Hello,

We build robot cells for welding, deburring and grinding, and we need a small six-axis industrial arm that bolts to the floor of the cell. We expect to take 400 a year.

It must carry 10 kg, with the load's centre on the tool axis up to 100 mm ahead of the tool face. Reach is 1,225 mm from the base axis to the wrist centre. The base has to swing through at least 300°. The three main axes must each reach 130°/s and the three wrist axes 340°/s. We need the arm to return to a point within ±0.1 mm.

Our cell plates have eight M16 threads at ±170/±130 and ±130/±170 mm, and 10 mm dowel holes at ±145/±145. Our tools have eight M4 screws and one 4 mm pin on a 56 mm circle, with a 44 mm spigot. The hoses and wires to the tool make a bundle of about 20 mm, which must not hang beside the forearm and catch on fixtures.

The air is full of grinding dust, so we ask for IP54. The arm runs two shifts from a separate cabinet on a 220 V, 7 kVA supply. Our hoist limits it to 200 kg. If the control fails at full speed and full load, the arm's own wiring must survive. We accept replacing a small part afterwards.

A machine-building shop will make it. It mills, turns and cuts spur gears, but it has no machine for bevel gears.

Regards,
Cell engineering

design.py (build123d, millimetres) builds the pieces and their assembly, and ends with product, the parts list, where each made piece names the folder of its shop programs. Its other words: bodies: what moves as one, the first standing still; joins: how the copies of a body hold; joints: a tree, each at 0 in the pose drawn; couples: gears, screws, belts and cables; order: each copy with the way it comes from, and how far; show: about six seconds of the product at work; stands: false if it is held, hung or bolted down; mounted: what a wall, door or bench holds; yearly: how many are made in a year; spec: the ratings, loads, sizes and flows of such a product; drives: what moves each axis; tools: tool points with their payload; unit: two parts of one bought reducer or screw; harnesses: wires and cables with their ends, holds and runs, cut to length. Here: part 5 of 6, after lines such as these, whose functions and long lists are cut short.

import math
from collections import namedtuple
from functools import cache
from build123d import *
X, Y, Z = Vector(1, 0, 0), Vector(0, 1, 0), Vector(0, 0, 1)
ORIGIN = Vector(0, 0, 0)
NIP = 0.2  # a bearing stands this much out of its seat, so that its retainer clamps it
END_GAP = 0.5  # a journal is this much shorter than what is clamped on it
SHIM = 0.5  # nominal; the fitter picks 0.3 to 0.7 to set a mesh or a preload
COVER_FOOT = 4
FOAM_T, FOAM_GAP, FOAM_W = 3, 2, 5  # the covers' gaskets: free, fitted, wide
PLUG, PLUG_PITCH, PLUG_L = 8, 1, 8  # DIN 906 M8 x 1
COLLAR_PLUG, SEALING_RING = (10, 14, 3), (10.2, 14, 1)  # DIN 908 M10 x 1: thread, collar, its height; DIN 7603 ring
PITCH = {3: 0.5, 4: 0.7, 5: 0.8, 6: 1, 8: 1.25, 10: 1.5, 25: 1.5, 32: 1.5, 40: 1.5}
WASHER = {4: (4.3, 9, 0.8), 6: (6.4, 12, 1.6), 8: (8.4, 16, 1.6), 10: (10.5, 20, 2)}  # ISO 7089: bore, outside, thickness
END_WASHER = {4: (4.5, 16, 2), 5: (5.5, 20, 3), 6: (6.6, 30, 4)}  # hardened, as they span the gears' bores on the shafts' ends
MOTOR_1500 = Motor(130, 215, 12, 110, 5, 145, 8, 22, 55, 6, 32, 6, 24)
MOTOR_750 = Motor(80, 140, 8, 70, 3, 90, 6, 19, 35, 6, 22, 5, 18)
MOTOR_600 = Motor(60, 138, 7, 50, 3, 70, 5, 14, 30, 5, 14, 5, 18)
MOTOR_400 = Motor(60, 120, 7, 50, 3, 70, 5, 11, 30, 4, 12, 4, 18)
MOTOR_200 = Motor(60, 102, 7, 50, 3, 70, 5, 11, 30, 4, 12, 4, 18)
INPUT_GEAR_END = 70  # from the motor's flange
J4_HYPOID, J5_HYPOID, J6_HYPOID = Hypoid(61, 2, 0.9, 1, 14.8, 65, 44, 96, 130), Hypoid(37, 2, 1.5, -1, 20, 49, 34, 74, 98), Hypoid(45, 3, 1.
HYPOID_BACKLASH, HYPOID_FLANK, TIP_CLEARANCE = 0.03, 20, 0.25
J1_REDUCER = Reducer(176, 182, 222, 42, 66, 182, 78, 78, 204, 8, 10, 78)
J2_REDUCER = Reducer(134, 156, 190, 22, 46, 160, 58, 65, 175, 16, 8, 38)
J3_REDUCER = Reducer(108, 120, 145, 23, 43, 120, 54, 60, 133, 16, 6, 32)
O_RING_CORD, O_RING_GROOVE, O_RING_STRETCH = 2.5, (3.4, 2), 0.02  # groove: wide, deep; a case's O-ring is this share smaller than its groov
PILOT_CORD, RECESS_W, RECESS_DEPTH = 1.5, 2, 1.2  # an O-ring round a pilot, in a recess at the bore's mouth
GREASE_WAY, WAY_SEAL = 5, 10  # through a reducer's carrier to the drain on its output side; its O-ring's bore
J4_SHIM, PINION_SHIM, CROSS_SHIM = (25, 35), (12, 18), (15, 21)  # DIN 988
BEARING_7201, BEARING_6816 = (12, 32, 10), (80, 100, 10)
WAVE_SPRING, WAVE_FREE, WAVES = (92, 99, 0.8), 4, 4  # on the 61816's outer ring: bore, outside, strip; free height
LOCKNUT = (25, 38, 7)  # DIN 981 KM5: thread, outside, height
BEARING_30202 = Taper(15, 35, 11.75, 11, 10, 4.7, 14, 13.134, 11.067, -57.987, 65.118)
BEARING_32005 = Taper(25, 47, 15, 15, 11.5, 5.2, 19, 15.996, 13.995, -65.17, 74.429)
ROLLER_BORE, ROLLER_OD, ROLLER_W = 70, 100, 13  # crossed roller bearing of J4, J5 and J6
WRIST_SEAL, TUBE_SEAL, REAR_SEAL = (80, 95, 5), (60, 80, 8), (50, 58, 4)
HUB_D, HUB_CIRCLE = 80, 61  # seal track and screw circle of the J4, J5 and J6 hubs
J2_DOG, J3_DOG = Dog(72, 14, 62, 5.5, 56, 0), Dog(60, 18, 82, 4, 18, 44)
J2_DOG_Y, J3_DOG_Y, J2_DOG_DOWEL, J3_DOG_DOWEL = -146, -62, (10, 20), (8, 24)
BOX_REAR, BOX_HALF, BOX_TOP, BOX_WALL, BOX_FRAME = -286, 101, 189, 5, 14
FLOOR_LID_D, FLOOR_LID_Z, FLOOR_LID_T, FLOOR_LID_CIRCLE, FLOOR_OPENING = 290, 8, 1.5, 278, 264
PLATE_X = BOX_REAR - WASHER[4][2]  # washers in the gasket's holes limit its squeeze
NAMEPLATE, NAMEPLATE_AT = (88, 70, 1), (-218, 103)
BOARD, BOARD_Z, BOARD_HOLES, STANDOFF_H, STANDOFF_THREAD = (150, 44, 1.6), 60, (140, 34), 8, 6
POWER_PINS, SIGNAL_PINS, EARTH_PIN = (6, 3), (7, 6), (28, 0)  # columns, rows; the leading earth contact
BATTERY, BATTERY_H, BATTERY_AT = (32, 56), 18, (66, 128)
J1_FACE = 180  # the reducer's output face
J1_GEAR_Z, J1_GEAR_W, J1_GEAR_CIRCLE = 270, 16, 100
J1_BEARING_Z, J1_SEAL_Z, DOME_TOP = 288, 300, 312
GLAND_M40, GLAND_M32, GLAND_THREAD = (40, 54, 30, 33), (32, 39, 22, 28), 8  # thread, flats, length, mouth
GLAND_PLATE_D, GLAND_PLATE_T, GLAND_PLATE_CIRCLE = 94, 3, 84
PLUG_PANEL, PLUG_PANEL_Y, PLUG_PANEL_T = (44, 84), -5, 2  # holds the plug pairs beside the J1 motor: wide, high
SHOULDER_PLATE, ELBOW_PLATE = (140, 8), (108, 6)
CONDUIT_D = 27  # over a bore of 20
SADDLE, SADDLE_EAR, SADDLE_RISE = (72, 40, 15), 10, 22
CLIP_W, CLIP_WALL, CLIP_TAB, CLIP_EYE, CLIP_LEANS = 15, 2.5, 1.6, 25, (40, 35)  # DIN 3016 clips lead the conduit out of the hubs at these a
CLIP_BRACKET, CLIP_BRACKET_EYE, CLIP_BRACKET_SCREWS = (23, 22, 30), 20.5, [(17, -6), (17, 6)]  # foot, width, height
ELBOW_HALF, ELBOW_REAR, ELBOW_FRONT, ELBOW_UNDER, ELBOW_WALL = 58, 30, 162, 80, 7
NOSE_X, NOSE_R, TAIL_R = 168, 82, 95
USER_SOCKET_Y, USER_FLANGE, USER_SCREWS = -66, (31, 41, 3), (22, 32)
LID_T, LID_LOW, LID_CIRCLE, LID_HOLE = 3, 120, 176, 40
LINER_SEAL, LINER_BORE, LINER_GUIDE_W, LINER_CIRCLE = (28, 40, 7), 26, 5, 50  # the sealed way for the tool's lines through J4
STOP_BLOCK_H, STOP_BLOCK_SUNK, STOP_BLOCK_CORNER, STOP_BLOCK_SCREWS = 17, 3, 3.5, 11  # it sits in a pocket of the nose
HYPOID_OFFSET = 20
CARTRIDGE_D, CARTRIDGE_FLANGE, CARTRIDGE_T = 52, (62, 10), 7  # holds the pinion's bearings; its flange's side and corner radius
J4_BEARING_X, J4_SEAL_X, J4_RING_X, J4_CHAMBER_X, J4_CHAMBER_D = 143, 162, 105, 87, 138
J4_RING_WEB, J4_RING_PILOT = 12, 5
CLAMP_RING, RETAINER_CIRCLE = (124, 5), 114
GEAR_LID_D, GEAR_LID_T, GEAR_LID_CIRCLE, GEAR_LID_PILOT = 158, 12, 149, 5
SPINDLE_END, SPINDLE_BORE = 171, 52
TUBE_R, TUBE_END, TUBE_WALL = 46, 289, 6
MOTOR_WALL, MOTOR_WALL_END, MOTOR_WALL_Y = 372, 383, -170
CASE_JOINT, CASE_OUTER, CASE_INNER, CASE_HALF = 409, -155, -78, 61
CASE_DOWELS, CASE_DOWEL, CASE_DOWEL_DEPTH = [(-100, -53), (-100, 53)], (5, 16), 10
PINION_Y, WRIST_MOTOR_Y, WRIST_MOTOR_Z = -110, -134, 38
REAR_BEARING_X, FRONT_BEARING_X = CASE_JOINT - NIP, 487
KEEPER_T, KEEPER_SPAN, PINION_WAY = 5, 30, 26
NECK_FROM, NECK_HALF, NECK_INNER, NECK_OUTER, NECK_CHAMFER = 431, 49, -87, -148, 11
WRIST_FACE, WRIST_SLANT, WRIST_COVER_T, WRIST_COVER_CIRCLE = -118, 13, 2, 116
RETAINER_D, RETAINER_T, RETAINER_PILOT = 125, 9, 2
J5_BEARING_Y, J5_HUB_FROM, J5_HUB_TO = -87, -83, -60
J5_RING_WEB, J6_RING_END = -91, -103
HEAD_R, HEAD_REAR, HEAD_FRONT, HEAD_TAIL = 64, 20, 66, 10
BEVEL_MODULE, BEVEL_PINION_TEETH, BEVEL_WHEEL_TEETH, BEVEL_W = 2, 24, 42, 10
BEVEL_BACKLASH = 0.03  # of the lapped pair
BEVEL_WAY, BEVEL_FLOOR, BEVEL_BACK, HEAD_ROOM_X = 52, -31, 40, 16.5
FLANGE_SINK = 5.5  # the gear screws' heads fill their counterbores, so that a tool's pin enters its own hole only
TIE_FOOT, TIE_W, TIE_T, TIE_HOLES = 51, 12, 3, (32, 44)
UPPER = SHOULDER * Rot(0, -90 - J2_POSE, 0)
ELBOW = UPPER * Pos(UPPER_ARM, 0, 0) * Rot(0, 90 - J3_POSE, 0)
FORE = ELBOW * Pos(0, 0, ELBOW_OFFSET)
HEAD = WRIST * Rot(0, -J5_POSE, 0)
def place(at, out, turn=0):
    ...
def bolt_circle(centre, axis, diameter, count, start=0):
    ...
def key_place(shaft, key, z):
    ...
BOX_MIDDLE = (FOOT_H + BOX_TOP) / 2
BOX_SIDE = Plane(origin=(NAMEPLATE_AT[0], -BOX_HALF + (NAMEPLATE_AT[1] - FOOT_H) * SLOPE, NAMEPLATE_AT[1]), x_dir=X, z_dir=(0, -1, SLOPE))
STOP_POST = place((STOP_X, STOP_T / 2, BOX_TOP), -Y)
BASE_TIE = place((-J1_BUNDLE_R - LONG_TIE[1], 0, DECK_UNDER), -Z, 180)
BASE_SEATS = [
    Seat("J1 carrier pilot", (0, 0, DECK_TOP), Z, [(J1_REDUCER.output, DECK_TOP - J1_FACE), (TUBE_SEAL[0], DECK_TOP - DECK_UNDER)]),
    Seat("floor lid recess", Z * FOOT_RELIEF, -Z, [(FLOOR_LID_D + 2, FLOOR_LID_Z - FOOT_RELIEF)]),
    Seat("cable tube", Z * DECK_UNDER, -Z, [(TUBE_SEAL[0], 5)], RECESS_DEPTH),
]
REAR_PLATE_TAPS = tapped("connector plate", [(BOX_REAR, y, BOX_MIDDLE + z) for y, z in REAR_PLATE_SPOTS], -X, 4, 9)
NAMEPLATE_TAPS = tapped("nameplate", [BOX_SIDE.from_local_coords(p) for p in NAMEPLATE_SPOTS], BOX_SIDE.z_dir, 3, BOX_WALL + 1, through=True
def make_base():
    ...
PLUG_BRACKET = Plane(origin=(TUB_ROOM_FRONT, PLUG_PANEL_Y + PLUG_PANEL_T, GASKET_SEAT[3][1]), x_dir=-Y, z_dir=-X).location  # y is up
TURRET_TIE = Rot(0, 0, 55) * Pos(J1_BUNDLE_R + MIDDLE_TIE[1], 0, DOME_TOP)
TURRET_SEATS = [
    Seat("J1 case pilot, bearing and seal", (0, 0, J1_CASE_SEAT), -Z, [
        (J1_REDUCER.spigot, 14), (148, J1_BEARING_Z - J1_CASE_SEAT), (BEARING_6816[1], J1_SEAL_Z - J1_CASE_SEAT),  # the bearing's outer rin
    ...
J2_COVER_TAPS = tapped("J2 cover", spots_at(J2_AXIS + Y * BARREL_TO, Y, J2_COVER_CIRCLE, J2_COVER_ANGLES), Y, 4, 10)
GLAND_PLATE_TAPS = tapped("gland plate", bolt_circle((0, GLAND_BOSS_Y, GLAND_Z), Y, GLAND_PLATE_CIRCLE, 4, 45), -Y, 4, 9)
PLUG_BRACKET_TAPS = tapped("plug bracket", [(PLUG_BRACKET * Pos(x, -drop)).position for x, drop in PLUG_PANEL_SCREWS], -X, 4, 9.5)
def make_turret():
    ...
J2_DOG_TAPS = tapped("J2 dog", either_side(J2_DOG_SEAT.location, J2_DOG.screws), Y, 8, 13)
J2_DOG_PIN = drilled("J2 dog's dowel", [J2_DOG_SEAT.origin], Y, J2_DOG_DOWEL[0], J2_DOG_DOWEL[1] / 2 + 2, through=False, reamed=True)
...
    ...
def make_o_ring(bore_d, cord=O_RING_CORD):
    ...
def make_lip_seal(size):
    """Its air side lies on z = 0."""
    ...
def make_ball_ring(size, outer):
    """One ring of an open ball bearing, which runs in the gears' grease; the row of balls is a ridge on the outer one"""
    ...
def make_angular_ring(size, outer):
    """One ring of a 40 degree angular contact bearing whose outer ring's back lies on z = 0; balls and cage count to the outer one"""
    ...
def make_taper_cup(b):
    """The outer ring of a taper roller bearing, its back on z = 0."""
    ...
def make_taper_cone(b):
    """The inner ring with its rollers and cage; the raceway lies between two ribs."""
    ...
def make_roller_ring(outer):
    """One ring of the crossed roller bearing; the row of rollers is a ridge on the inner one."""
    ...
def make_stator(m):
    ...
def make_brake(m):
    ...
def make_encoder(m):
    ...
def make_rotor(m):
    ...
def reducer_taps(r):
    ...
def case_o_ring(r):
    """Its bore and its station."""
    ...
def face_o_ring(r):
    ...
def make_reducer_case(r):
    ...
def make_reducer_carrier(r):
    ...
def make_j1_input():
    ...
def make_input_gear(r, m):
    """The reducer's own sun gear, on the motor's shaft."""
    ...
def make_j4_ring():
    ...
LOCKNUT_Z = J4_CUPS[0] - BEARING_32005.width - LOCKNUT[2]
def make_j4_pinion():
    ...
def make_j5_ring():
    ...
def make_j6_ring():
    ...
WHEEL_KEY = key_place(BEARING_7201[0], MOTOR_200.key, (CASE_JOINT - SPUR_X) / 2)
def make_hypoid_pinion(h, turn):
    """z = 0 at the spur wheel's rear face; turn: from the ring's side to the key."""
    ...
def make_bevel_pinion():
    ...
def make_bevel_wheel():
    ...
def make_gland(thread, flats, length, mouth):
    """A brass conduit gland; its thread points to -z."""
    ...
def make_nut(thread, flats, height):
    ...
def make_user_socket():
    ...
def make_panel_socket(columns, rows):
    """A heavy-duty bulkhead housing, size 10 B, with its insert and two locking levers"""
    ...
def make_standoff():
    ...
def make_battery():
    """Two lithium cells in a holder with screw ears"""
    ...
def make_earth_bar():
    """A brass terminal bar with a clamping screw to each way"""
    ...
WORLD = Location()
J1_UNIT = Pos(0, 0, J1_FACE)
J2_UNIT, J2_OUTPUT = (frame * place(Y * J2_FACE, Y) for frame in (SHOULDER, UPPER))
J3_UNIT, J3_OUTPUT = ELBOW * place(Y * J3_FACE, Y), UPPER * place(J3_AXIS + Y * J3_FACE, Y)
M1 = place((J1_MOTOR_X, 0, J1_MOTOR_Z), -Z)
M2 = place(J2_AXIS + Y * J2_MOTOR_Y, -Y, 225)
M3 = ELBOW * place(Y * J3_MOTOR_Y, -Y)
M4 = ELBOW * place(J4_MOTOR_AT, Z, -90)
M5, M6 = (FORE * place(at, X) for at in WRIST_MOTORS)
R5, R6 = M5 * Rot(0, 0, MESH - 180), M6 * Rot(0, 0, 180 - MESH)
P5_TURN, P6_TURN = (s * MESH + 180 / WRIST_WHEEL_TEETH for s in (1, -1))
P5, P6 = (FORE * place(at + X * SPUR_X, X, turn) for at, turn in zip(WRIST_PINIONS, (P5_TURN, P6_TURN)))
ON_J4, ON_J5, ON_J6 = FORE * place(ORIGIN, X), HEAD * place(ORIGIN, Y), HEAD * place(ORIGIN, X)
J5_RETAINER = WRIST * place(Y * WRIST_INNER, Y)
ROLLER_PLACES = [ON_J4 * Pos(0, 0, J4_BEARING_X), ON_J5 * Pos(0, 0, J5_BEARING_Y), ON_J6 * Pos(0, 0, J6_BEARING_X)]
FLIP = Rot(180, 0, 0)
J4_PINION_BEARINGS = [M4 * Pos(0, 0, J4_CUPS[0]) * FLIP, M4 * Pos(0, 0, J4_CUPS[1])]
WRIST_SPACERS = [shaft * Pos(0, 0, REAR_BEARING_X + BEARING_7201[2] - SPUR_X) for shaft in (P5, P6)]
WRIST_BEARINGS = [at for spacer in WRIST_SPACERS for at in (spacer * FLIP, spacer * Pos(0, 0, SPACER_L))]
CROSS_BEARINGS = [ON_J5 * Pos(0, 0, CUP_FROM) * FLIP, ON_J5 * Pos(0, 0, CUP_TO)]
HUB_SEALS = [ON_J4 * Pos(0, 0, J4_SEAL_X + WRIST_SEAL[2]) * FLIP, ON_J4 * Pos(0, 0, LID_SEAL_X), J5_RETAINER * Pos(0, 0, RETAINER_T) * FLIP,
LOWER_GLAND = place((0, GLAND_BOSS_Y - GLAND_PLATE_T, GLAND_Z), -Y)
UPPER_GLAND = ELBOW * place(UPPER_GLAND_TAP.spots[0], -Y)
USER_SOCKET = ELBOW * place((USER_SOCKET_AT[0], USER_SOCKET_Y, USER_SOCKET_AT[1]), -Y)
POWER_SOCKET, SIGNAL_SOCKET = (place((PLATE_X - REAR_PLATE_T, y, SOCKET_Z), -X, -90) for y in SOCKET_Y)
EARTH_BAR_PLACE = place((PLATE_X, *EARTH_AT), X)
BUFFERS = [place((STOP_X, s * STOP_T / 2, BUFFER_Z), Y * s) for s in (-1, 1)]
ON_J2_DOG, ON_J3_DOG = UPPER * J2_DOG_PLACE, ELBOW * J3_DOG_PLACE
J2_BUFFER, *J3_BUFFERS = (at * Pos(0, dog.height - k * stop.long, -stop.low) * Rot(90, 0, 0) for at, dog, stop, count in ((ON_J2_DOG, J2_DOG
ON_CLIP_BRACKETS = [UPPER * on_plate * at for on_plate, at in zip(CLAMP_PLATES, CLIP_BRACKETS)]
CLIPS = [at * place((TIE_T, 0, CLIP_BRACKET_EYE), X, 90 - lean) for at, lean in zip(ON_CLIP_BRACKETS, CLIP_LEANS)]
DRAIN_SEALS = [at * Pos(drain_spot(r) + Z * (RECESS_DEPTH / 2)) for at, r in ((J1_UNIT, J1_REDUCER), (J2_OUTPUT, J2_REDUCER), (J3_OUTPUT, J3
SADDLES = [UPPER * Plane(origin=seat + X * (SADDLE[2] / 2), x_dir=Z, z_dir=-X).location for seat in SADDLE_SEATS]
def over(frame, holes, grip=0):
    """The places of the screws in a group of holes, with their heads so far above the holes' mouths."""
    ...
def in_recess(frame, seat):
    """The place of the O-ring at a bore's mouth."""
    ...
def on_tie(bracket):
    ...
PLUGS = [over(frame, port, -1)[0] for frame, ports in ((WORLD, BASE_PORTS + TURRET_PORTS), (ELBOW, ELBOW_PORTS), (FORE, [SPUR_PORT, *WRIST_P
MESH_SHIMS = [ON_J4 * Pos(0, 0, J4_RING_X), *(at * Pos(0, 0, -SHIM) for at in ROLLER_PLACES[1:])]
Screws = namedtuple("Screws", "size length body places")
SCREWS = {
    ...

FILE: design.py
    "J2 cover screw": Screws(4, 12, "turret", over(WORLD, J2_COVER_TAPS, COVER_FOOT)),
    "Gland plate screw": Screws(4, 10, "turret", over(WORLD, GLAND_PLATE_TAPS, GLAND_PLATE_T)),
    "Turret tie screw": Screws(4, 8, "turret", on_tie(TURRET_TIE)),
    "Plug bracket screw": Screws(4, 10, "turret", over(WORLD, PLUG_BRACKET_TAPS, PLUG_PANEL_T)),
    "J2 input screw": Screws(6, 30, "J2 rotor", [M2 * Pos(0, 0, INPUT_GEAR_END)]),
    "Shoulder screw M10": Screws(10, 45, "upper arm", over(UPPER, SHOULDER_HOLES[0], SHOULDER_PLATE[1] + WASHER[10][2])),
    "Shoulder screw M8": Screws(8, 45, "upper arm", over(UPPER, SHOULDER_HOLES[1], SHOULDER_PLATE[1])),
    "J2 drain screw": Screws(8, 25, "upper arm", over(UPPER, J2_DRAIN_TAP, SHOULDER_PLATE[1])),
    "J3 drain screw": Screws(6, 20, "upper arm", over(UPPER, J3_DRAIN_TAP, ELBOW_PLATE[1])),
    "Elbow screw M8": Screws(8, 35, "upper arm", over(UPPER, ELBOW_HUB_HOLES[0], ELBOW_PLATE[1] + WASHER[8][2])),
    "Elbow screw M6": Screws(6, 35, "upper arm", over(UPPER, ELBOW_HUB_HOLES[1], ELBOW_PLATE[1])),
    "Saddle screw": Screws(6, 20, "upper arm", over(UPPER, SADDLE_TAPS, SADDLE_EAR + WASHER[6][2])),
    "Clip bracket screw": Screws(4, 8, "upper arm", [at * Pos(*spot, TIE_T) for at in ON_CLIP_BRACKETS for spot in CLIP_BRACKET_SCREWS]),
    "Clip screw": Screws(6, 12, "upper arm", [at * Pos(0, 0, CLIP_TAB) for at in CLIPS]),
    "J2 dog screw": Screws(8, 25, "upper arm", over(UPPER, J2_DOG_TAPS, J2_DOG.foot_h)),
    "J3 dog screw": Screws(8, 30, "elbow", over(ELBOW, J3_DOG_TAPS, J3_DOG_T)),
    "J3 input screw": Screws(5, 45, "J3 rotor", [M3 * Pos(0, 0, INPUT_GEAR_END)]),
    "J3 case screw": Screws(6, 35, "elbow", over(ELBOW, J3_CASE_TAPS, J3_REDUCER.flange_to - J3_REDUCER.flange_from)),
    "J3 motor screw": Screws(6, 20, "elbow", over(ELBOW, J3_MOTOR_TAPS, MOTOR_750.flange)),
    "J3 cover screw": Screws(4, 12, "elbow", over(ELBOW, J3_COVER_TAPS, COVER_FOOT)),
    "Cartridge screw": Screws(3, 10, "elbow", over(ELBOW, CARTRIDGE_TAPS, CARTRIDGE_T - CARTRIDGE_HOLES[1].sunk[1])),
    "J4 motor screw": Screws(5, 25, "elbow", over(ELBOW, J4_MOTOR_TAPS, CARTRIDGE_T + MOTOR_600.flange)),
    "J4 cover screw": Screws(4, 12, "elbow", over(ELBOW, J4_COVER_TAPS, COVER_FOOT)),
    "Liner screw": Screws(4, 8, "elbow", over(ON_J4, LINER_TAPS, LID_T)),
    "Clamp ring screw": Screws(4, 12, "elbow", over(ELBOW, CLAMP_RING_TAPS, CLAMP_RING[1] + NIP)),
    "Gear lid screw": Screws(4, 20, "elbow", over(ELBOW, GEAR_LID_TAPS, GEAR_LID_T)),
    "Elbow lid screw": Screws(4, 10, "elbow", over(ELBOW, LID_TAPS, LID_T)),

    "Stop block screw": Screws(5, 25, "elbow", over(ELBOW, STOP_BLOCK_TAPS, STOP_BLOCK_H - STOP_BLOCK_HOLES[0].sunk[1])),
    "User socket screw": Screws(4, 10, "elbow", over(ELBOW, USER_TAPS, USER_FLANGE[2])),
    "Spindle screw": Screws(5, 90, "forearm", over(FORE, SPINDLE_TAPS, SPINDLE_END - J4_RING_X + J4_RING_WEB)),
    "Wrist motor screw": Screws(5, 14, "forearm", over(FORE, WRIST_MOTOR_TAPS, MOTOR_200.flange)),
    "Forearm cover screw": Screws(3, 12, "forearm", over(FORE, BAY_COVER_TAPS, COVER_FOOT + FOAM_GAP)),
    "Forearm tie screw": Screws(4, 8, "forearm", on_tie(FORE * FOREARM_TIE)),
    "Wrist case screw": Screws(5, 35, "forearm", over(FORE, CASE_TAPS, NECK_FROM - CASE_JOINT)),
    "Keeper screw": Screws(4, 12, "forearm", over(FORE, KEEPER_TAPS, KEEPER_T + NIP)),
    "Retainer screw": Screws(4, 16, "forearm", over(FORE, RETAINER_TAPS, RETAINER_T)),
    "Wrist cover screw": Screws(4, 8, "forearm", over(FORE, WRIST_COVER_TAPS, WRIST_COVER_T)),
    "J5 hub screw": Screws(5, 40, "head", over(HEAD, HUB_TAPS, J5_HUB_TO - J5_RING_WEB)),
    "Head cap screw": Screws(4, 12, "head", over(HEAD, HEAD_CAP_TAPS, RETAINER_T - HEAD_CAP_HOLES[0].sunk[1])),
    "Cross shaft screw": Screws(5, 10, "cross shaft", [ON_J5 * Pos(0, 0, J6_RING_END - END_WASHER[5][2]) * FLIP]),
    "Flange screw": Screws(5, 60, "flange", over(ON_J6, FLANGE_HOLES[0], -FLANGE_SINK)),
}
SPUR_ENDS = [R5 * Pos(0, 0, WRIST_PINION.outside[1][1]), R6 * Pos(0, 0, WRIST_PINION.outside[1][1]), P5 * FLIP, P6 * FLIP]


def screws(name):
    group = SCREWS[name]
    return copies(make_cap_screw(group.size, group.length), group.places)


def copies(piece, places):
    return [at * piece for at in places]


if __name__ == "__main__":
    assembly = Compound(children=[
        WORLD * make_base(),  # Base-1
        Pos(0, 0, FLOOR_LID_Z - FLOOR_LID_T) * make_floor_lid(),  # Floor lid-1
        BOX_SIDE.location * make_nameplate(),  # Nameplate-1
        *copies(make_button_screw(), over(WORLD, NAMEPLATE_TAPS, NAMEPLATE[2])),  # Nameplate screw
        REAR_PLATE * make_connector_plate(),  # Connector plate-1
        place((BOX_REAR, 0, BOX_MIDDLE), -X) * make_plate_gasket(),  # Plate gasket-1
        *copies(make_washer(*WASHER[4]), over(WORLD, REAR_PLATE_TAPS)),  # Gasket washer
        POWER_SOCKET * make_panel_socket(*POWER_PINS),  # Power socket-1
        SIGNAL_SOCKET * make_panel_socket(*SIGNAL_PINS),  # Signal socket-1
        *copies(make_standoff(), [place((PLATE_X, y, z), X) for y, z in BOARD_SPOTS]),  # Standoff
        place((PLATE_X + STANDOFF_H, 0, BOARD_Z), X) * make_encoder_board(),  # Encoder board-1
        place((PLATE_X, *BATTERY_AT), X) * make_battery(),  # Battery-1
        EARTH_BAR_PLACE * make_earth_bar(),  # Earth bar-1
        BASE_TIE * make_long_tie_bracket(),  # Long tie bracket-1
        WORLD * make_cable_tube(),  # Cable tube-1
        WORLD * make_tube_bush(),  # Tube bush-1
        in_recess(WORLD, BASE_SEATS[2]) * make_o_ring(TUBE_SEAL[0], PILOT_CORD),  # Tube foot seal-1
        STOP_POST * make_stop_post(),  # Stop post-1
        *copies(make_stop_buffer(), BUFFERS),  # Stop buffer
        *copies(make_o_ring(WAY_SEAL, PILOT_CORD), DRAIN_SEALS),  # Drain seal

        WORLD * make_turret(),  # Turret-1
        J1_UNIT * make_reducer_carrier(J1_REDUCER),  # J1 reducer carrier-1
        J1_UNIT * make_reducer_case(J1_REDUCER),  # J1 reducer case-1
        J1_UNIT * make_j1_input(),  # J1 reducer input-1
        J1_UNIT * Pos(0, 0, case_o_ring(J1_REDUCER)[1]) * make_o_ring(case_o_ring(J1_REDUCER)[0]),  # J1 case seal-1
        J1_UNIT * Pos(0, 0, face_o_ring(J1_REDUCER)[1]) * make_o_ring(face_o_ring(J1_REDUCER)[0]),  # J1 face seal-1
        WORLD * make_centre_gear(),  # Centre gear-1
        Pos(0, 0, J1_BEARING_Z) * make_ball_ring(BEARING_6816, True),  # Bearing 6816 outer-1
        Pos(0, 0, J1_BEARING_Z) * make_ball_ring(BEARING_6816, False),  # Bearing 6816 inner-1
        Pos(0, 0, J1_BEARING_Z + BEARING_6816[2]) * make_wave_spring(),  # Wave spring-1
        Pos(0, 0, J1_SEAL_Z + TUBE_SEAL[2]) * FLIP * make_lip_seal(TUBE_SEAL),  # Tube seal-1
        *copies(make_stator(MOTOR_1500), [M1, M2]),  # Stator 1500 W
        *copies(make_rotor(MOTOR_1500), [M1, M2]),  # Rotor 1500 W
        *copies(make_brake(MOTOR_1500), [M1, M2]),  # Brake 1500 W
        *copies(make_encoder(MOTOR_1500), [M1, M2]),  # Encoder 1500 W
        *copies(make_key(MOTOR_1500), [m * motor_key_place(MOTOR_1500) for m in (M1, M2)]),  # Key 6x32
        *copies(make_o_ring(MOTOR_1500.spigot, PILOT_CORD), [in_recess(WORLD, seat) for seat in TURRET_SEATS if seat.recess]),  # Motor seal 110
        M1 * make_j1_pinion(),  # J1 pinion-1
        M1 * Pos(0, 0, J1_PINION.outside[1][1]) * make_end_washer_m6(),  # End washer M6-1
        WORLD * make_j1_cover(),  # J1 cover-1
        WORLD * make_j1_gasket(),  # J1 gasket-1
        TURRET_TIE * make_turret_tie_bracket(),  # Turret tie bracket-1
        PLUG_BRACKET * make_plug_bracket(),  # Plug bracket-1
        LOWER_GLAND * Pos(0, 0, -GLAND_PLATE_T) * make_gland_plate(),  # Gland plate-1
        LOWER_GLAND * make_gland(*GLAND_M40),  # Lower gland-1
        LOWER_GLAND * Pos(0, 0, -GLAND_PLATE_T) * FLIP * make_nut(40, 46, 5),  # Gland nut-1
        J2_UNIT * make_reducer_case(J2_REDUCER),  # J2 reducer case-1
        J2_OUTPUT * make_reducer_carrier(J2_REDUCER),  # J2 reducer carrier-1
        M2 * make_input_gear(J2_REDUCER, MOTOR_1500),  # J2 reducer input-1
        J2_UNIT * Pos(0, 0, case_o_ring(J2_REDUCER)[1]) * make_o_ring(case_o_ring(J2_REDUCER)[0]),  # J2 case seal-1
        J2_UNIT * Pos(0, 0, face_o_ring(J2_REDUCER)[1]) * make_o_ring(face_o_ring(J2_REDUCER)[0]),  # J2 face seal-1
        WORLD * make_j2_cover(),  # J2 cover-1

        UPPER * make_upper_arm(),  # Upper arm-1
        UPPER * CLAMP_PLATES[0] * make_shoulder_plate(),  # Shoulder plate-1
        UPPER * CLAMP_PLATES[1] * make_elbow_plate(),  # Elbow plate-1
        *copies(make_conduit_saddle(), SADDLES),  # Conduit saddle
        *copies(make_washer(*WASHER[6]), over(UPPER, SADDLE_TAPS, SADDLE_EAR)),  # Saddle washer
        *copies(make_washer(*WASHER[10]), over(UPPER, SHOULDER_HOLES[0], SHOULDER_PLATE[1])),  # Shoulder washer
        *copies(make_washer(*WASHER[8]), over(UPPER, ELBOW_HUB_HOLES[0], ELBOW_PLATE[1])),  # Elbow washer
        *copies(make_clip_bracket(), ON_CLIP_BRACKETS),  # Clip bracket
        *copies(make_conduit_clip(), CLIPS),  # Conduit clip
        *copies(make_nut(6, 10, 5.2), [at * Pos(0, 0, -TIE_T) * FLIP for at in CLIPS]),  # Clip nut
        ON_J2_DOG * make_j2_dog(),  # J2 dog-1
        J2_BUFFER * make_j2_buffer(),  # J2 buffer-1
        over(UPPER, J2_DOG_PIN, -J2_DOG_DOWEL[1] / 2)[0] * make_dowel(*J2_DOG_DOWEL),  # J2 dog dowel-1

        ELBOW * make_elbow_housing(),  # Elbow housing-1
        ON_J3_DOG * make_j3_dog(),  # J3 dog-1
        *copies(make_j3_buffer(), J3_BUFFERS),  # J3 buffer
        *copies(make_dowel(*J3_DOG_DOWEL), over(ELBOW, J3_DOG_PINS, 2 - J3_DOG_PINS.depth)),  # J3 dog dowel
        J3_UNIT * make_reducer_case(J3_REDUCER),  # J3 reducer case-1
        J3_OUTPUT * make_reducer_carrier(J3_REDUCER),  # J3 reducer carrier-1
        M3 * make_input_gear(J3_REDUCER, MOTOR_750),  # J3 reducer input-1
        J3_UNIT * Pos(0, 0, case_o_ring(J3_REDUCER)[1]) * make_o_ring(case_o_ring(J3_REDUCER)[0]),  # J3 case seal-1
        J3_UNIT * Pos(0, 0, face_o_ring(J3_REDUCER)[1]) * make_o_ring(face_o_ring(J3_REDUCER)[0]),  # J3 face seal-1
        M3 * make_stator(MOTOR_750),  # Stator 750 W-1
        M3 * make_rotor(MOTOR_750),  # Rotor 750 W-1
        M3 * make_brake(MOTOR_750),  # Brake 750 W-1
        M3 * make_encoder(MOTOR_750),  # Encoder 750 W-1
        M3 * motor_key_place(MOTOR_750) * make_key(MOTOR_750),  # Key 6x22-1
        in_recess(ELBOW, ELBOW_SEATS[1]) * make_o_ring(MOTOR_750.spigot, PILOT_CORD),  # Motor seal 70-1
        ELBOW * make_j3_cover(),  # J3 cover-1
        ELBOW * J3_LAND.offset(-FOAM_T).location * make_j3_gasket(),  # J3 gasket-1
        M4 * make_stator(MOTOR_600),  # Stator 600 W-1
        M4 * make_rotor(MOTOR_600),  # Rotor 600 W-1
        M4 * make_brake(MOTOR_600),  # Brake 600 W-1
        M4 * make_encoder(MOTOR_600),  # Encoder 600 W-1
        *copies(make_key(MOTOR_600), [M4 * motor_key_place(MOTOR_600), *(ON_J5 * key_place(BEARING_30202.bore, MOTOR_600.key, z) for z in CROSS_KEYS)]),  # Key 5x14
        M4 * make_j4_pinion(),  # J4 hypoid pinion-1
        *copies(make_taper_cup(BEARING_32005), J4_PINION_BEARINGS),  # Bearing 32005 cup
        *copies(make_taper_cone(BEARING_32005), J4_PINION_BEARINGS),  # Bearing 32005 cone
        J4_PINION_BEARINGS[1] * Pos(0, 0, BEARING_32005.width) * make_washer(*J4_SHIM),  # Shim 25x35-1
        M4 * make_j4_cartridge(),  # J4 cartridge-1
        M4 * make_j4_spacer(),  # J4 spacer-1
        M4 * Pos(0, 0, LOCKNUT_Z) * make_locknut(),  # Locknut-1
        in_recess(ELBOW, ELBOW_SEATS[4]) * make_o_ring(CARTRIDGE_D, PILOT_CORD),  # Cartridge seal-1
        *copies(make_o_ring(MOTOR_600.spigot, PILOT_CORD), [M4 * Pos(0, 0, RECESS_DEPTH / 2), *(in_recess(FORE, seat) for seat in FOREARM_SEATS[1:])]),  # Motor seal 50
        ELBOW * make_j4_cover(),  # J4 cover-1
        ELBOW * Pos(0, 0, ELBOW_UNDER - FOAM_T) * make_j4_gasket(),  # J4 gasket-1
        *copies(make_roller_ring(True), ROLLER_PLACES),  # Roller bearing outer
        *copies(make_roller_ring(False), ROLLER_PLACES),  # Roller bearing inner
        *copies(make_lip_seal(WRIST_SEAL), HUB_SEALS),  # Hub seal
        ON_J4 * make_j4_clamp_ring(),  # J4 clamp ring-1
        ON_J4 * make_spindle(),  # Spindle-1
        ON_J4 * make_spindle_lining(),  # Spindle lining-1
        ON_J4 * make_spindle_sleeve(),  # Spindle sleeve-1
        *copies(make_mesh_shim(), MESH_SHIMS),  # Mesh shim
        ON_J4 * make_j4_ring(),  # J4 hypoid ring-1
        ON_J4 * make_gear_lid(),  # Gear lid-1
        in_recess(ELBOW, ELBOW_SEATS[2]) * make_o_ring(J4_CHAMBER_D, PILOT_CORD),  # Gear lid seal-1
        ON_J4 * Pos(0, 0, ELBOW_REAR - LID_T) * make_elbow_lid(),  # Elbow lid-1
        ON_J4 * make_liner_flange(),  # Liner flange-1
        ON_J4 * make_liner(),  # Liner-1
        ON_J4 * ring(*LINER_SLEEVE),  # Liner sleeve-1
        ON_J4 * Pos(0, 0, TUBE_END - LINER_SEAL[2] - LINER_GUIDE_W) * make_liner_guide(),  # Liner guide-1
        ON_J4 * Pos(0, 0, TUBE_END - LINER_SEAL[2]) * make_lip_seal(LINER_SEAL),  # Liner seal-1
        ELBOW * STOP_BLOCK_PLACE * make_j4_stop_block(),  # J4 stop block-1
        ON_J4 * Pos(0, 0, NOSE_X + STOP_BLOCK_H - STOP_BLOCK_SUNK) * FLIP * make_j4_buffer(),  # J4 buffer-1
        UPPER_GLAND * make_gland(*GLAND_M32),  # Upper gland-1
        USER_SOCKET * make_user_socket(),  # User socket-1

        FORE * make_forearm(),  # Forearm-1
        FORE * make_forearm_cover(),  # Forearm cover-1
        FORE * Rot(90, 0, 0) * make_bay_gasket(),  # Bay gasket-1
        FORE * place(X * (MOTOR_WALL - FOAM_T), X) * make_wall_gasket(),  # Wall gasket-1
        FORE * FOREARM_TIE * make_tie_bracket(),  # Tie bracket-1
        FORE * place(PLUG_SEAT, -Y) * make_washer(*SEALING_RING),  # Sealing ring-1
        FORE * place(PLUG_SEAT - Y * SEALING_RING[2], -Y) * make_plug(*COLLAR_PLUG),  # Collar plug-1
        M5 * make_stator(MOTOR_400),  # Stator 400 W-1
        M6 * make_stator(MOTOR_200),  # Stator 200 W-1
        R5 * make_rotor(MOTOR_400),  # Rotor 400 W-1
        R6 * make_rotor(MOTOR_200),  # Rotor 200 W-1
        M5 * make_brake(MOTOR_400),  # Brake 400 W-1
        M6 * make_brake(MOTOR_200),  # Brake 200 W-1
        M5 * make_encoder(MOTOR_400),  # Encoder 400 W-1
        M6 * make_encoder(MOTOR_200),  # Encoder 200 W-1
        *copies(make_key(MOTOR_200), [R5 * motor_key_place(MOTOR_200), R6 * motor_key_place(MOTOR_200), P5 * WHEEL_KEY, P6 * WHEEL_KEY]),  # Key 4x12
        *copies(make_wrist_pinion(), [R5, R6]),  # Wrist pinion
        *copies(make_wrist_wheel(), [P5, P6]),  # Wrist wheel
        *copies(make_end_washer_m4(), SPUR_ENDS),  # End washer M4
        *copies(make_cap_screw(4, 10), [at * Pos(0, 0, END_WASHER[4][2]) for at in SPUR_ENDS]),  # Spur gear screw
        *copies(make_dowel(*CASE_DOWEL), [FORE * place((CASE_JOINT - CASE_DOWEL[1] / 2, y, z), X) for y, z in CASE_DOWELS]),  # Dowel

        FORE * make_wrist_case(),  # Wrist case-1
        P5 * make_hypoid_pinion(J5_HYPOID, P5_TURN),  # J5 hypoid pinion-1
        P6 * make_hypoid_pinion(J6_HYPOID, P6_TURN),  # J6 hypoid pinion-1
        *copies(make_angular_ring(BEARING_7201, True), WRIST_BEARINGS),  # Bearing 7201 outer
        *copies(make_angular_ring(BEARING_7201, False), WRIST_BEARINGS),  # Bearing 7201 inner
        *copies(make_pinion_spacer(), WRIST_SPACERS),  # Pinion spacer
        *copies(make_outer_spacer(), WRIST_SPACERS),  # Outer spacer
        *copies(make_washer(*PINION_SHIM), [at * Pos(0, 0, BEARING_7201[2]) for at in WRIST_BEARINGS[1::2]]),  # Shim 12x18
        FORE * place((REAR_BEARING_X - KEEPER_T, PINION_Y, 0), X) * make_bearing_keeper(),  # Bearing keeper-1
        J5_RETAINER * make_wrist_retainer(),  # Wrist retainer-1

        *copies(make_o_ring(ROLLER_OD, PILOT_CORD), [in_recess(FORE, WRIST_SEATS[0]), in_recess(HEAD, HEAD_SEATS[0])]),  # Retainer seal
        FORE * WRIST_COVER_SEAT.location * make_wrist_cover(),  # Wrist cover-1

        HEAD * make_wrist_head(),  # Wrist head-1
        ON_J5 * make_j5_hub(),  # J5 hub-1
        ON_J5 * make_j5_ring(),  # J5 hypoid ring-1
        *copies(make_taper_cup(BEARING_30202), CROSS_BEARINGS),  # Bearing 30202 cup
        *copies(make_taper_cone(BEARING_30202), CROSS_BEARINGS),  # Bearing 30202 cone
        ON_J5 * make_cross_shaft(),  # Cross shaft-1
        *copies(make_washer(*CROSS_SHIM), [at * Pos(0, 0, BEARING_30202.width) for at in CROSS_BEARINGS]),  # Shim 15x21
        ON_J5 * make_cross_spacer(),  # Cross spacer-1
        ON_J5 * make_j6_ring(),  # J6 hypoid ring-1
        ON_J5 * Pos(0, 0, J6_RING_END) * FLIP * make_end_washer_m5(),  # End washer M5-1
        ON_J5 * FLIP * make_bevel_pinion(),  # Bevel pinion-1
        ON_J6 * make_bevel_wheel(),  # Bevel wheel-1
        ON_J6 * make_flange_sleeve(),  # Flange sleeve-1
        ON_J6 * make_tool_flange(),  # Tool flange-1
        ON_J6 * Pos(0, 0, HEAD_FRONT) * make_head_cap(),  # Head cap-1
        ON_J6 * Pos(0, 0, HEAD_ROOM_X - REAR_SEAL[2]) * make_lip_seal(REAR_SEAL),  # Rear seal-1
        *copies(make_plug(), PLUGS),  # Grease plug

        *screws("J1 carrier screw"),  # J1 carrier screw
        *screws("Cable tube screw"),  # Cable tube screw
        *screws("Floor lid screw"),  # Floor lid screw
        *screws("Connector plate screw"),  # Connector plate screw
        *screws("Socket screw"),  # Socket screw
        *screws("Board screw"),  # Board screw
        *screws("Battery screw"),  # Battery screw
        *screws("Earth screw"),  # Earth screw
        *screws("Frame earth screw"),  # Frame earth screw
        *screws("Base tie screw"),  # Base tie screw
        *screws("Stop post screw"),  # Stop post screw
        *screws("Centre gear screw"),  # Centre gear screw
        *screws("J1 pinion screw"),  # J1 pinion screw
        *screws("J1 case screw"),  # J1 case screw
        *screws("J1 motor screw"),  # J1 motor screw
        *screws("J1 cover screw"),  # J1 cover screw
        *screws("J2 case screw"),  # J2 case screw
        *screws("J2 motor screw"),  # J2 motor screw
        *screws("J2 cover screw"),  # J2 cover screw
        *screws("Gland plate screw"),  # Gland plate screw
        *screws("Turret tie screw"),  # Turret tie screw
        *screws("Plug bracket screw"),  # Plug bracket screw
        *screws("J2 input screw"),  # J2 input screw
        *screws("Shoulder screw M10"),  # Shoulder screw M10
        *screws("Shoulder screw M8"),  # Shoulder screw M8
        *screws("J2 drain screw"),  # J2 drain screw
        *screws("J3 drain screw"),  # J3 drain screw
        *screws("Elbow screw M8"),  # Elbow screw M8
        *screws("Elbow screw M6"),  # Elbow screw M6
        *screws("Saddle screw"),  # Saddle screw
        *screws("Clip bracket screw"),  # Clip bracket screw
        *screws("Clip screw"),  # Clip screw
        *screws("J2 dog screw"),  # J2 dog screw
        *screws("J3 dog screw"),  # J3 dog screw
        *screws("J3 input screw"),  # J3 input screw
        *screws("J3 case screw"),  # J3 case screw
        *screws("J3 motor screw"),  # J3 motor screw
        *screws("J3 cover screw"),  # J3 cover screw
        *screws("Cartridge screw"),  # Cartridge screw
        *screws("J4 motor screw"),  # J4 motor screw
        *screws("J4 cover screw"),  # J4 cover screw
        *screws("Liner screw"),  # Liner screw
        *screws("Clamp ring screw"),  # Clamp ring screw
        *screws("Gear lid screw"),  # Gear lid screw
        *screws("Elbow lid screw"),  # Elbow lid screw
        *screws("Stop block screw"),  # Stop block screw
        *screws("User socket screw"),  # User socket screw
        *screws("Spindle screw"),  # Spindle screw
        *screws("Wrist motor screw"),  # Wrist motor screw
        *screws("Forearm cover screw"),  # Forearm cover screw
        *screws("Forearm tie screw"),  # Forearm tie screw
        *screws("Wrist case screw"),  # Wrist case screw
        *screws("Keeper screw"),  # Keeper screw
        *screws("Retainer screw"),  # Retainer screw
        *screws("Wrist cover screw"),  # Wrist cover screw
        *screws("J5 hub screw"),  # J5 hub screw
        *screws("Head cap screw"),  # Head cap screw
        *screws("Cross shaft screw"),  # Cross shaft screw
        *screws("Flange screw"),  # Flange screw
    ])


# ======================================================================== product
RED, BLACK, COVER = "#e8141b paint", "#1e1e20 paint", "#232325 plastic"
IRON, DUCTILE, A356, ALLOY = "cast iron", "ductile iron", "aluminium A356", "aluminium 6061-T6"
SHEET, S235, S355, C45, CRMO, GEAR_STEEL = "steel DC01", "mild steel S235", "structural steel S355", "steel C45", "alloy steel 42CrMo4", "case-hardening steel 16MnCr5"
MADE = {
    "Base": (IRON, BLACK), "Turret": (DUCTILE, RED), "Upper arm": (DUCTILE, RED), "Elbow housing": (A356, RED),
    "Forearm": (A356, RED), "Wrist case": (A356, RED), "Wrist head": (A356, BLACK),
    "J1 cover": ("ABS", COVER), "J2 cover": ("ABS", COVER), "J3 cover": ("ABS", COVER), "J4 cover": ("ABS", COVER), "Forearm cover": ("ABS", COVER),
    "Floor lid": (SHEET, BLACK), "Connector plate": (S235, BLACK), "Gland plate": (S235, BLACK), "Wrist cover": (SHEET, BLACK),
    "Elbow lid": ("aluminium 5052-H32", BLACK), "Nameplate": ("aluminium 5052-H32", RED),
    "Shoulder plate": (C45, "blackened steel"), "Elbow plate": (C45, "blackened steel"), "Bearing keeper": (C45, "blackened steel"), "J4 stop block": (S355, "blackened steel"),
    "Long tie bracket": (S355, "zinc steel"), "Tie bracket": (S355, "zinc steel"), "Stop post": (S355, "blackened steel"),
    "Conduit saddle": ("acetal (POM)", "black plastic"), "Stop buffer": ("rubber NBR", "black rubber"), "Encoder board": ("FR4", "green plastic"),
    "Cable tube": (C45, "blackened steel"), "Centre gear": (GEAR_STEEL, "steel"), "J1 pinion": (GEAR_STEEL, "steel"), "Wrist pinion": (GEAR_STEEL, "steel"), "Wrist wheel": (GEAR_STEEL, "steel"),
    "Spindle": (CRMO, "blackened steel"), "Spindle sleeve": (C45, "steel"), "J4 clamp ring": (C45, "steel"), "Gear lid": (ALLOY, "aluminium"), "Cross spacer": (C45, "steel"),
    "Tube bush": ("acetal (POM)", "white plastic"), "Pinion spacer": (C45, "steel"), "Outer spacer": (C45, "steel"),
    "Wrist retainer": (ALLOY, BLACK), "Head cap": (ALLOY, BLACK),
    "J5 hub": (CRMO, "blackened steel"), "Cross shaft": (CRMO, "steel"), "Flange sleeve": (C45, "steel"), "Tool flange": (CRMO, "blackened steel"),
    "Plate gasket": ("rubber NBR", "black rubber"), "J2 buffer": ("rubber NBR", "black rubber"), "Mesh shim": ("spring steel", "steel"),
    **{f"End washer M{size}": (C45, "steel") for size in END_WASHER},
    "Liner": ("stainless steel 304", "steel"), "Liner flange": (ALLOY, "aluminium"), "Liner guide": ("acetal (POM)", "white plastic"),
    **{f"{name} gasket": ("foam", "black rubber") for name in ("J3", "J4", "J1", "Bay", "Wall")},
    "J2 dog": (S355, "blackened steel"), "J3 dog": (S355, "blackened steel"), "J3 buffer": ("rubber NBR", "black rubber"), "J4 buffer": ("rubber NBR", "black rubber"),
    "J4 cartridge": (C45, "blackened steel"), "J4 spacer": (C45, "steel"), "Spindle lining": ("acetal (POM)", "white plastic"),
    "Turret tie bracket": (S355, "zinc steel"), "Plug bracket": (SHEET, "zinc steel"), "Clip bracket": (S355, BLACK),
}
HYPOIDS = {"J4": J4_HYPOID, "J5": J5_HYPOID, "J6": J6_HYPOID}
RATIO = {"J1": 32.54, "J2": 121, "J3": 97, **{joint: h.teeth / h.starts for joint, h in HYPOIDS.items()}}
J1_NAME = f"hollow cycloidal reducer, size 50C, ratio {RATIO['J1']}, 490 N m, with main bearings and oil seal"
J2_NAME = f"cycloidal reducer, size 60N, ratio {RATIO['J2']}, 600 N m, with main bearings and oil seal"
J3_NAME = f"cycloidal reducer, size 25N, ratio {RATIO['J3']}, 245 N m, with main bearings and oil seal"
ROLLER_NAME = "crossed roller bearing 70 x 100 x 13, split outer ring, 27.7 kN"
BEVEL_NAME = f"straight bevel gear, module {BEVEL_MODULE}, {{}} teeth, hardened, lapped with its mate to {BEVEL_BACKLASH} backlash"


def point(frame, *at):
    return [round(v, 3) for v in (frame * Pos(*at)).position]


def way(frame, *direction):
    return [round(v, 6) for v in (frame * Pos(Vector(*direction).normalized())).position - frame.position]


def threads(size, spots, along, length, male=False, pitch=0):
    return [{"male": male, "d": size, "pitch": pitch or PITCH[size], "from": list(spot), "to": list(spot + along * length)} for spot in spots]


def bought(name, material, finish, grams, **more):
    return {"bought": name, "material": material, "finish": finish, "grams": grams, **more}


def motor_pieces(m, watts, torque, grams):
    name = f"AC servo motor 220 V {watts} W, {torque} N m, 3000 rpm rated and 4500 at most, frame {m.frame}, shaft {m.shaft}, with 24 V brake, 17-bit absolute encoder and shaft seal"
    return {f"Stator {watts} W": bought(name, "aluminium", "black paint", round(0.58 * grams)),
            f"Rotor {watts} W": bought(name, "steel", "steel", round(0.2 * grams), threads=threads(m.end, [Z * m.shaft_l], -Z, 3 * m.end)),
            f"Brake {watts} W": bought(name, "steel", "dark grey paint", round(0.18 * grams)),
            f"Encoder {watts} W": bought(name, "PA6-GF30", "black plastic", round(0.04 * grams))}


def reducer_pieces(joint, r, name, grams, **input_more):
    taps = [t for size, spots in reducer_taps(r) for t in threads(size, spots, Z, 2.5 * size)]
    return {f"{joint} reducer case": bought(name, "steel", "blackened steel", grams[0]),
            f"{joint} reducer carrier": bought(name, "steel", "ground steel", grams[1], threads=taps),
            f"{joint} reducer input": bought(name, "steel", "ground steel", grams[2], **input_more),
            f"{joint} case seal": {"bought": f"ORING {round(case_o_ring(r)[0] * (1 - O_RING_STRETCH))}x{O_RING_CORD}"},
            f"{joint} face seal": {"bought": f"ORING {face_o_ring(r)[0]}x{O_RING_CORD}"}}


def hypoid_pieces(joint, grams, **pinion_more):
    h = HYPOIDS[joint]
    name = f"hypoid reducer set, hardened and lapped, {h.teeth}:{h.starts}, module {h.module}, {'right' if h.hand > 0 else 'left'} hand, offset {HYPOID_OFFSET}, backlash {HYPOID_BACKLASH}"
    return {f"{joint} hypoid ring": bought(name, "hardened steel", "steel", grams[0]), f"{joint} hypoid pinion": bought(name, "hardened steel", "steel", grams[1], **pinion_more)}


def rings_of(name):
    return ("cup", "cone") if name in ("Bearing 30202", "Bearing 32005") else ("outer", "inner")


def bearing_pieces(number, name, *grams):
    return {f"Bearing {number} {part}": bought(name, "bearing steel", "ground steel", share) for part, share in zip(rings_of(f"Bearing {number}"), grams)}


PIECES = {
    **{name: {"folder": name.lower().replace(" ", "_"), "material": material, "finish": finish} for name, (material, finish) in MADE.items()},
    **{name: {"bought": f"ISO4762 M{group.size}x{group.length}", "finish": "zinc steel"} for name, group in SCREWS.items()},
    **motor_pieces(MOTOR_1500, 1500, 4.8, 7600), **motor_pieces(MOTOR_750, 750, 2.4, 3000), **motor_pieces(MOTOR_600, 600, 1.91, 1850),
    **motor_pieces(MOTOR_400, 400, 1.27, 1500), **motor_pieces(MOTOR_200, 200, 0.64, 1150),
    **reducer_pieces("J1", J1_REDUCER, J1_NAME, (5600, 8200, 800), threads=threads(5, bolt_circle(Z * (J1_GEAR_Z - J1_FACE), Z, J1_GEAR_CIRCLE, 6), -Z, 8)),
    **reducer_pieces("J2", J2_REDUCER, J2_NAME, (3400, 5200, 320)), **reducer_pieces("J3", J3_REDUCER, J3_NAME, (1400, 2200, 270)),
    **hypoid_pieces("J4", (1100, 180), threads=threads(LOCKNUT[0], [Z * (LOCKNUT_Z - END_GAP)], Z, LOCKNUT[2] + 2.5, male=True)),
    **hypoid_pieces("J5", (420, 140), threads=threads(4, [Z * END_GAP], Z, 12.5)), **hypoid_pieces("J6", (205, 145), threads=threads(4, [Z * END_GAP], Z, 12.5)),
    "Bevel pinion": bought(BEVEL_NAME.format(BEVEL_PINION_TEETH), "hardened steel", "steel", 110),
    "Bevel wheel": bought(BEVEL_NAME.format(BEVEL_WHEEL_TEETH), "hardened steel", "steel", 430, threads=threads(5, bolt_circle(Z * BEVEL_BACK, Z, HUB_CIRCLE, 4, 45), -Z, 11)),
    "Roller bearing outer": bought(ROLLER_NAME, "bearing steel", "ground steel", 200), "Roller bearing inner": bought(ROLLER_NAME, "bearing steel", "ground steel", 150),
    **bearing_pieces(6816, "deep groove ball bearing 61816 C3, 80 x 100 x 10", 80, 70), **bearing_pieces(7201, "angular contact ball bearing 7201 B, 12 x 32 x 10", 24, 12),
    **bearing_pieces(30202, "taper roller bearing 30202, 15 x 35 x 11.75", 16, 34), **bearing_pieces(32005, "taper roller bearing 32005, 25 x 47 x 15", 38, 75),
    **{name: bought("rotary shaft seal {} x {} x {}, type A, nbr".format(*size), "rubber NBR", "black rubber", grams)
       for name, size, grams in (("Hub seal", WRIST_SEAL, 22), ("Tube seal", TUBE_SEAL, 38), ("Rear seal", REAR_SEAL, 5), ("Liner seal", LINER_SEAL, 9))},
    **{f"Key {m.key}x{m.key_l}": bought(f"parallel key DIN 6885 A {m.key} x {m.key} x {m.key_l}", "steel C45", "steel", round(m.key ** 2 * m.key_l * 0.0075, 1)) for m in (MOTOR_1500, MOTOR_750, MOTOR_600, MOTOR_200)},
    **{"Shim {}x{}".format(*size): bought("shim ring {} x {} x {}, steel, DIN 988".format(*size, SHIM), "steel", "steel", grams)
       for size, grams in ((J4_SHIM, 1.9), (PINION_SHIM, 0.6), (CROSS_SHIM, 0.7))},
    **{f"Motor seal {m.spigot}": {"bought": f"ORING {m.spigot}x{PILOT_CORD}"} for m in (MOTOR_1500, MOTOR_750, MOTOR_600)},
    "Gear lid seal": {"bought": f"ORING {J4_CHAMBER_D}x{PILOT_CORD}"}, "Retainer seal": {"bought": f"ORING {ROLLER_OD}x{PILOT_CORD}"},
    "Tube foot seal": {"bought": f"ORING {TUBE_SEAL[0]}x{PILOT_CORD}"}, "Drain seal": {"bought": f"ORING {WAY_SEAL}x{PILOT_CORD}"},
    "Cartridge seal": {"bought": f"ORING {CARTRIDGE_D}x{PILOT_CORD}"},
    **{f"{name} washer": {"bought": f"ISO7089 M{size}", "finish": "zinc steel"} for name, size in (("Gasket", 4), ("Saddle", 6), ("Elbow", 8), ("Shoulder", 10))},
    "J2 dog dowel": {"bought": "ISO2338 {}x{}".format(*J2_DOG_DOWEL)}, "J3 dog dowel": {"bought": "ISO2338 {}x{}".format(*J3_DOG_DOWEL)}, "Clip nut": {"bought": "ISO4032 M6", "finish": "zinc steel"},
    "Locknut": bought("self-locking slotted shaft nut M25 x 1.5, size KM5, 38 x 7", "steel", "steel", 28, threads=threads(LOCKNUT[0], [ORIGIN], Z, LOCKNUT[2])),
    "Wave spring": bought("wave spring washer for ball bearings, {} x {} x {}, ".format(*WAVE_SPRING) + f"free height {WAVE_FREE}", "spring steel", "steel", 7, flexible=True),
    "Conduit clip": bought(f"rubber-lined P clip DIN 3016, {CONDUIT_D} x {CLIP_W}, for M6", "steel", "black rubber", 22),
    "Liner sleeve": bought("FEP heat-shrink sleeve, wall 0.5, shrunk to 28", "PTFE", "white plastic", 21),
    "Spur gear screw": {"bought": "ISO4762 M4x10", "finish": "zinc steel"}, "Nameplate screw": {"bought": "ISO7380 M3x6", "finish": "blackened steel"}, "Dowel": {"bought": "ISO2338 {}x{}".format(*CASE_DOWEL)},
    "Grease plug": bought("taper screw plug DIN906 M8x1, steel, hexagon socket 4", S235, "blackened steel", 2.5, threads=threads(PLUG, [ORIGIN], -Z, PLUG_L, male=True, pitch=PLUG_PITCH)),
    "Collar plug": bought("screw plug DIN908 M10x1, steel, hexagon socket 5", S235, "zinc steel", 7.5, threads=threads(COLLAR_PLUG[0], [ORIGIN], -Z, PLUG_L, male=True, pitch=PLUG_PITCH)),
    "Sealing ring": bought("flat sealing ring DIN 7603 10 x 14 x 1, copper, for M10", "copper", "copper", 0.6),
    "Lower gland": bought("brass conduit gland M40 x 1.5, IP68", "brass", "chrome", 260, threads=threads(40, [ORIGIN], -Z, GLAND_THREAD, male=True)),
    "Upper gland": bought("brass conduit gland M32 x 1.5, IP68", "brass", "chrome", 110, threads=threads(32, [ORIGIN], -Z, GLAND_THREAD, male=True)),
    "Gland nut": bought("brass locknut M40 x 1.5", "brass", "chrome", 24, threads=threads(40, [ORIGIN], Z, 5)),
    "User socket": bought("flanged aviation socket, shell 20, 6 pins, 250 V 5 A", "zinc", "#2f5a3c paint", 35),
    "Power socket": bought("heavy-duty panel socket, size 10 B, 18 pins and leading earth, 500 V 16 A", "aluminium", "grey paint", 190),
    "Signal socket": bought("heavy-duty panel socket, size 10 B, 42 pins and screen, 250 V 10 A", "aluminium", "grey paint", 180),
    "Standoff": bought("male-female hexagon standoff M3 x 8 + 6, 5.5 across flats, brass", "brass", "brass", 1.78,
                       threads=threads(3, [Z * -0.75], -Z, STANDOFF_THREAD - 0.75, male=True) + threads(3, [Z * STANDOFF_H], -Z, STANDOFF_THREAD)),
    "Battery": bought("encoder battery 3.6 V 5.2 Ah, two primary ER14505 cells in a holder, with lead", "ABS", "blue plastic", 48),
    "Earth bar": bought("brass earth terminal bar, 8 ways to 6 mm2", "brass", "brass", 40),
}


def one(*names):
    return [f"{name}-1" for name in names]


def several(name, first, last):
    return [f"{name}-{k}" for k in range(first, last + 1)]


def every(name):
    return several(name, 1, len(SCREWS[name].places))


def housing(watts, k=1):
    return [f"{part} {watts} W-{k}" for part in ("Stator", "Brake", "Encoder")]


def motor(watts, k=1):
    return [*housing(watts, k), f"Rotor {watts} W-{k}"]


def bearing(name, k=1):
    return [f"{name} {part}-{k}" for part in rings_of(name)]


def spur_end(k):
    return [f"Key 4x12-{k}", f"End washer M4-{k}", f"Spur gear screw-{k}"]


SADDLE_WASHERS = several("Saddle washer", 1, len(SADDLE_TAPS.spots))
BODIES = {
    "base": one("Base", "J1 reducer carrier", "J1 face seal", "Drain seal", "Cable tube", "Tube bush", "Tube foot seal", "Stop post", "Grease plug"),
    "turret": [*one("Turret", "J1 reducer case", "J1 case seal", "Bearing 6816 outer", "Wave spring", "Tube seal", "J1 cover", "J1 gasket", "Turret tie bracket", "Plug bracket", "Gland plate", "Lower gland", "Gland nut",
                    "J2 reducer case", "J2 case seal", "J2 cover"), *several("Grease plug", 2, 4), *several("Motor seal 110", 1, 2), *housing(1500), *housing(1500, 2)],
    "upper arm": [*one("Upper arm", "Shoulder plate", "Elbow plate", "J2 reducer carrier", "J2 face seal", "J3 reducer carrier", "J3 face seal"), *several("Conduit saddle", 1, 2), *SADDLE_WASHERS,
                  *several("Drain seal", 2, 3), *one("J2 dog", "J2 buffer", "J2 dog dowel"), *several("Shoulder washer", 1, 3), *several("Elbow washer", 1, 3),
                  *(copy for name in ("Clip bracket", "Conduit clip", "Clip nut") for copy in several(name, 1, 2))],
    "elbow": [*one("Elbow housing", "J3 reducer case", "J3 case seal", "J3 cover", "J4 cover", "Roller bearing outer", "J4 clamp ring", "Gear lid", "Gear lid seal",
                   "Motor seal 70", "Motor seal 50", "Elbow lid", "Liner", "Liner flange", "J3 gasket", "J4 gasket", "J4 stop block", "J4 buffer", "Upper gland", "User socket",
                   "J3 dog", "J4 cartridge", "Cartridge seal", "Liner sleeve"), *several("J3 buffer", 1, 2), *several("J3 dog dowel", 1, 2),
              *several("Bearing 32005 cup", 1, 2), *several("Hub seal", 1, 2), *several("Grease plug", 5, 7), *housing(750), *housing(600)],
    "forearm": [*one("Forearm", "Wrist case", "Spindle", "Spindle sleeve", "Mesh shim", "J4 hypoid ring", "Roller bearing inner", "Forearm cover", "Liner guide", "Liner seal", "Collar plug", "Sealing ring",
                     "Bearing keeper", "Wrist retainer", "Retainer seal", "Wrist cover", "Spindle lining", "Tie bracket", "Bay gasket", "Wall gasket"), "Roller bearing outer-2", "Hub seal-3", *several("Grease plug", 8, 10),
                *several("Dowel", 1, 2), *several("Outer spacer", 1, 2), *several("Bearing 7201 outer", 1, 4), *several("Motor seal 50", 2, 3), *housing(400), *housing(200)],
    "head": [*one("Wrist head", "J5 hub", "J5 hypoid ring", "Head cap", "Rear seal"), *several("Bearing 30202 cup", 1, 2),
             "Roller bearing inner-2", "Mesh shim-2", "Roller bearing outer-3", "Retainer seal-2", "Hub seal-4", *several("Grease plug", 11, 12)],
    "flange": [*one("Tool flange", "Flange sleeve", "Bevel wheel"), "Roller bearing inner-3", "Mesh shim-3"],
    "J1 input": one("J1 reducer input", "Centre gear", "Bearing 6816 inner"),
    "J1 rotor": one("Rotor 1500 W", "Key 6x32", "J1 pinion", "End washer M6"),
    "J2 rotor": ["Rotor 1500 W-2", "Key 6x32-2", "J2 reducer input-1"],
    "J3 rotor": one("Rotor 750 W", "Key 6x22", "J3 reducer input"),
    "J4 rotor": [*one("Rotor 600 W", "Key 5x14", "J4 hypoid pinion", "Shim 25x35", "J4 spacer", "Locknut", "Bearing 32005 cone"), "Bearing 32005 cone-2"],
    "J5 rotor": ["Rotor 400 W-1", "Wrist pinion-1", *spur_end(1)],
    "J6 rotor": ["Rotor 200 W-1", "Wrist pinion-2", *spur_end(2)],
    "J5 shaft": ["J5 hypoid pinion-1", "Wrist wheel-1", "Pinion spacer-1", "Shim 12x18-1", "Bearing 7201 inner-1", "Bearing 7201 inner-2", *spur_end(3)],
    "J6 shaft": ["J6 hypoid pinion-1", "Wrist wheel-2", "Pinion spacer-2", "Shim 12x18-2", "Bearing 7201 inner-3", "Bearing 7201 inner-4", *spur_end(4)],
    "cross shaft": [*one("Cross shaft", "Cross spacer", "J6 hypoid ring", "Bevel pinion", "End washer M5"), *several("Bearing 30202 cone", 1, 2), *several("Shim 15x21", 1, 2), *several("Key 5x14", 2, 3)],
}
for screw_name, screw_group in SCREWS.items():
    BODIES[screw_group.body] += every(screw_name)


def hinge(name, parent, child, frame, limits=None):
    return {"name": name, "type": "hinge", "on": parent, "moves": child, "at": point(frame, 0, 0, 0), "axis": way(frame, Z), **({"range": limits} if limits else {})}


def put(what, frame, direction, travel):
    return {"put": [what] if isinstance(what, str) else what, "from": way(frame, direction), "travel": travel}


def fasten(*names):
    """One step for each group of screws."""
    return [put(every(name), SCREWS[name].places[0], Z, SCREWS[name].length + REACH_IN.get(name, 30)) for name in names]


def group(name, first, *steps):
    return {"group": name, "steps": [{"put": [first] if isinstance(first, str) else first}, *steps]}


def with_o_rings(joint, unit):
    return group(f"{joint} reducer", one(f"{joint} reducer case", f"{joint} reducer carrier"), put(f"{joint} case seal-1", unit, Z, 40), put([f"{joint} face seal-1", f"Drain seal-{joint[1]}"], unit, -Z, 10))
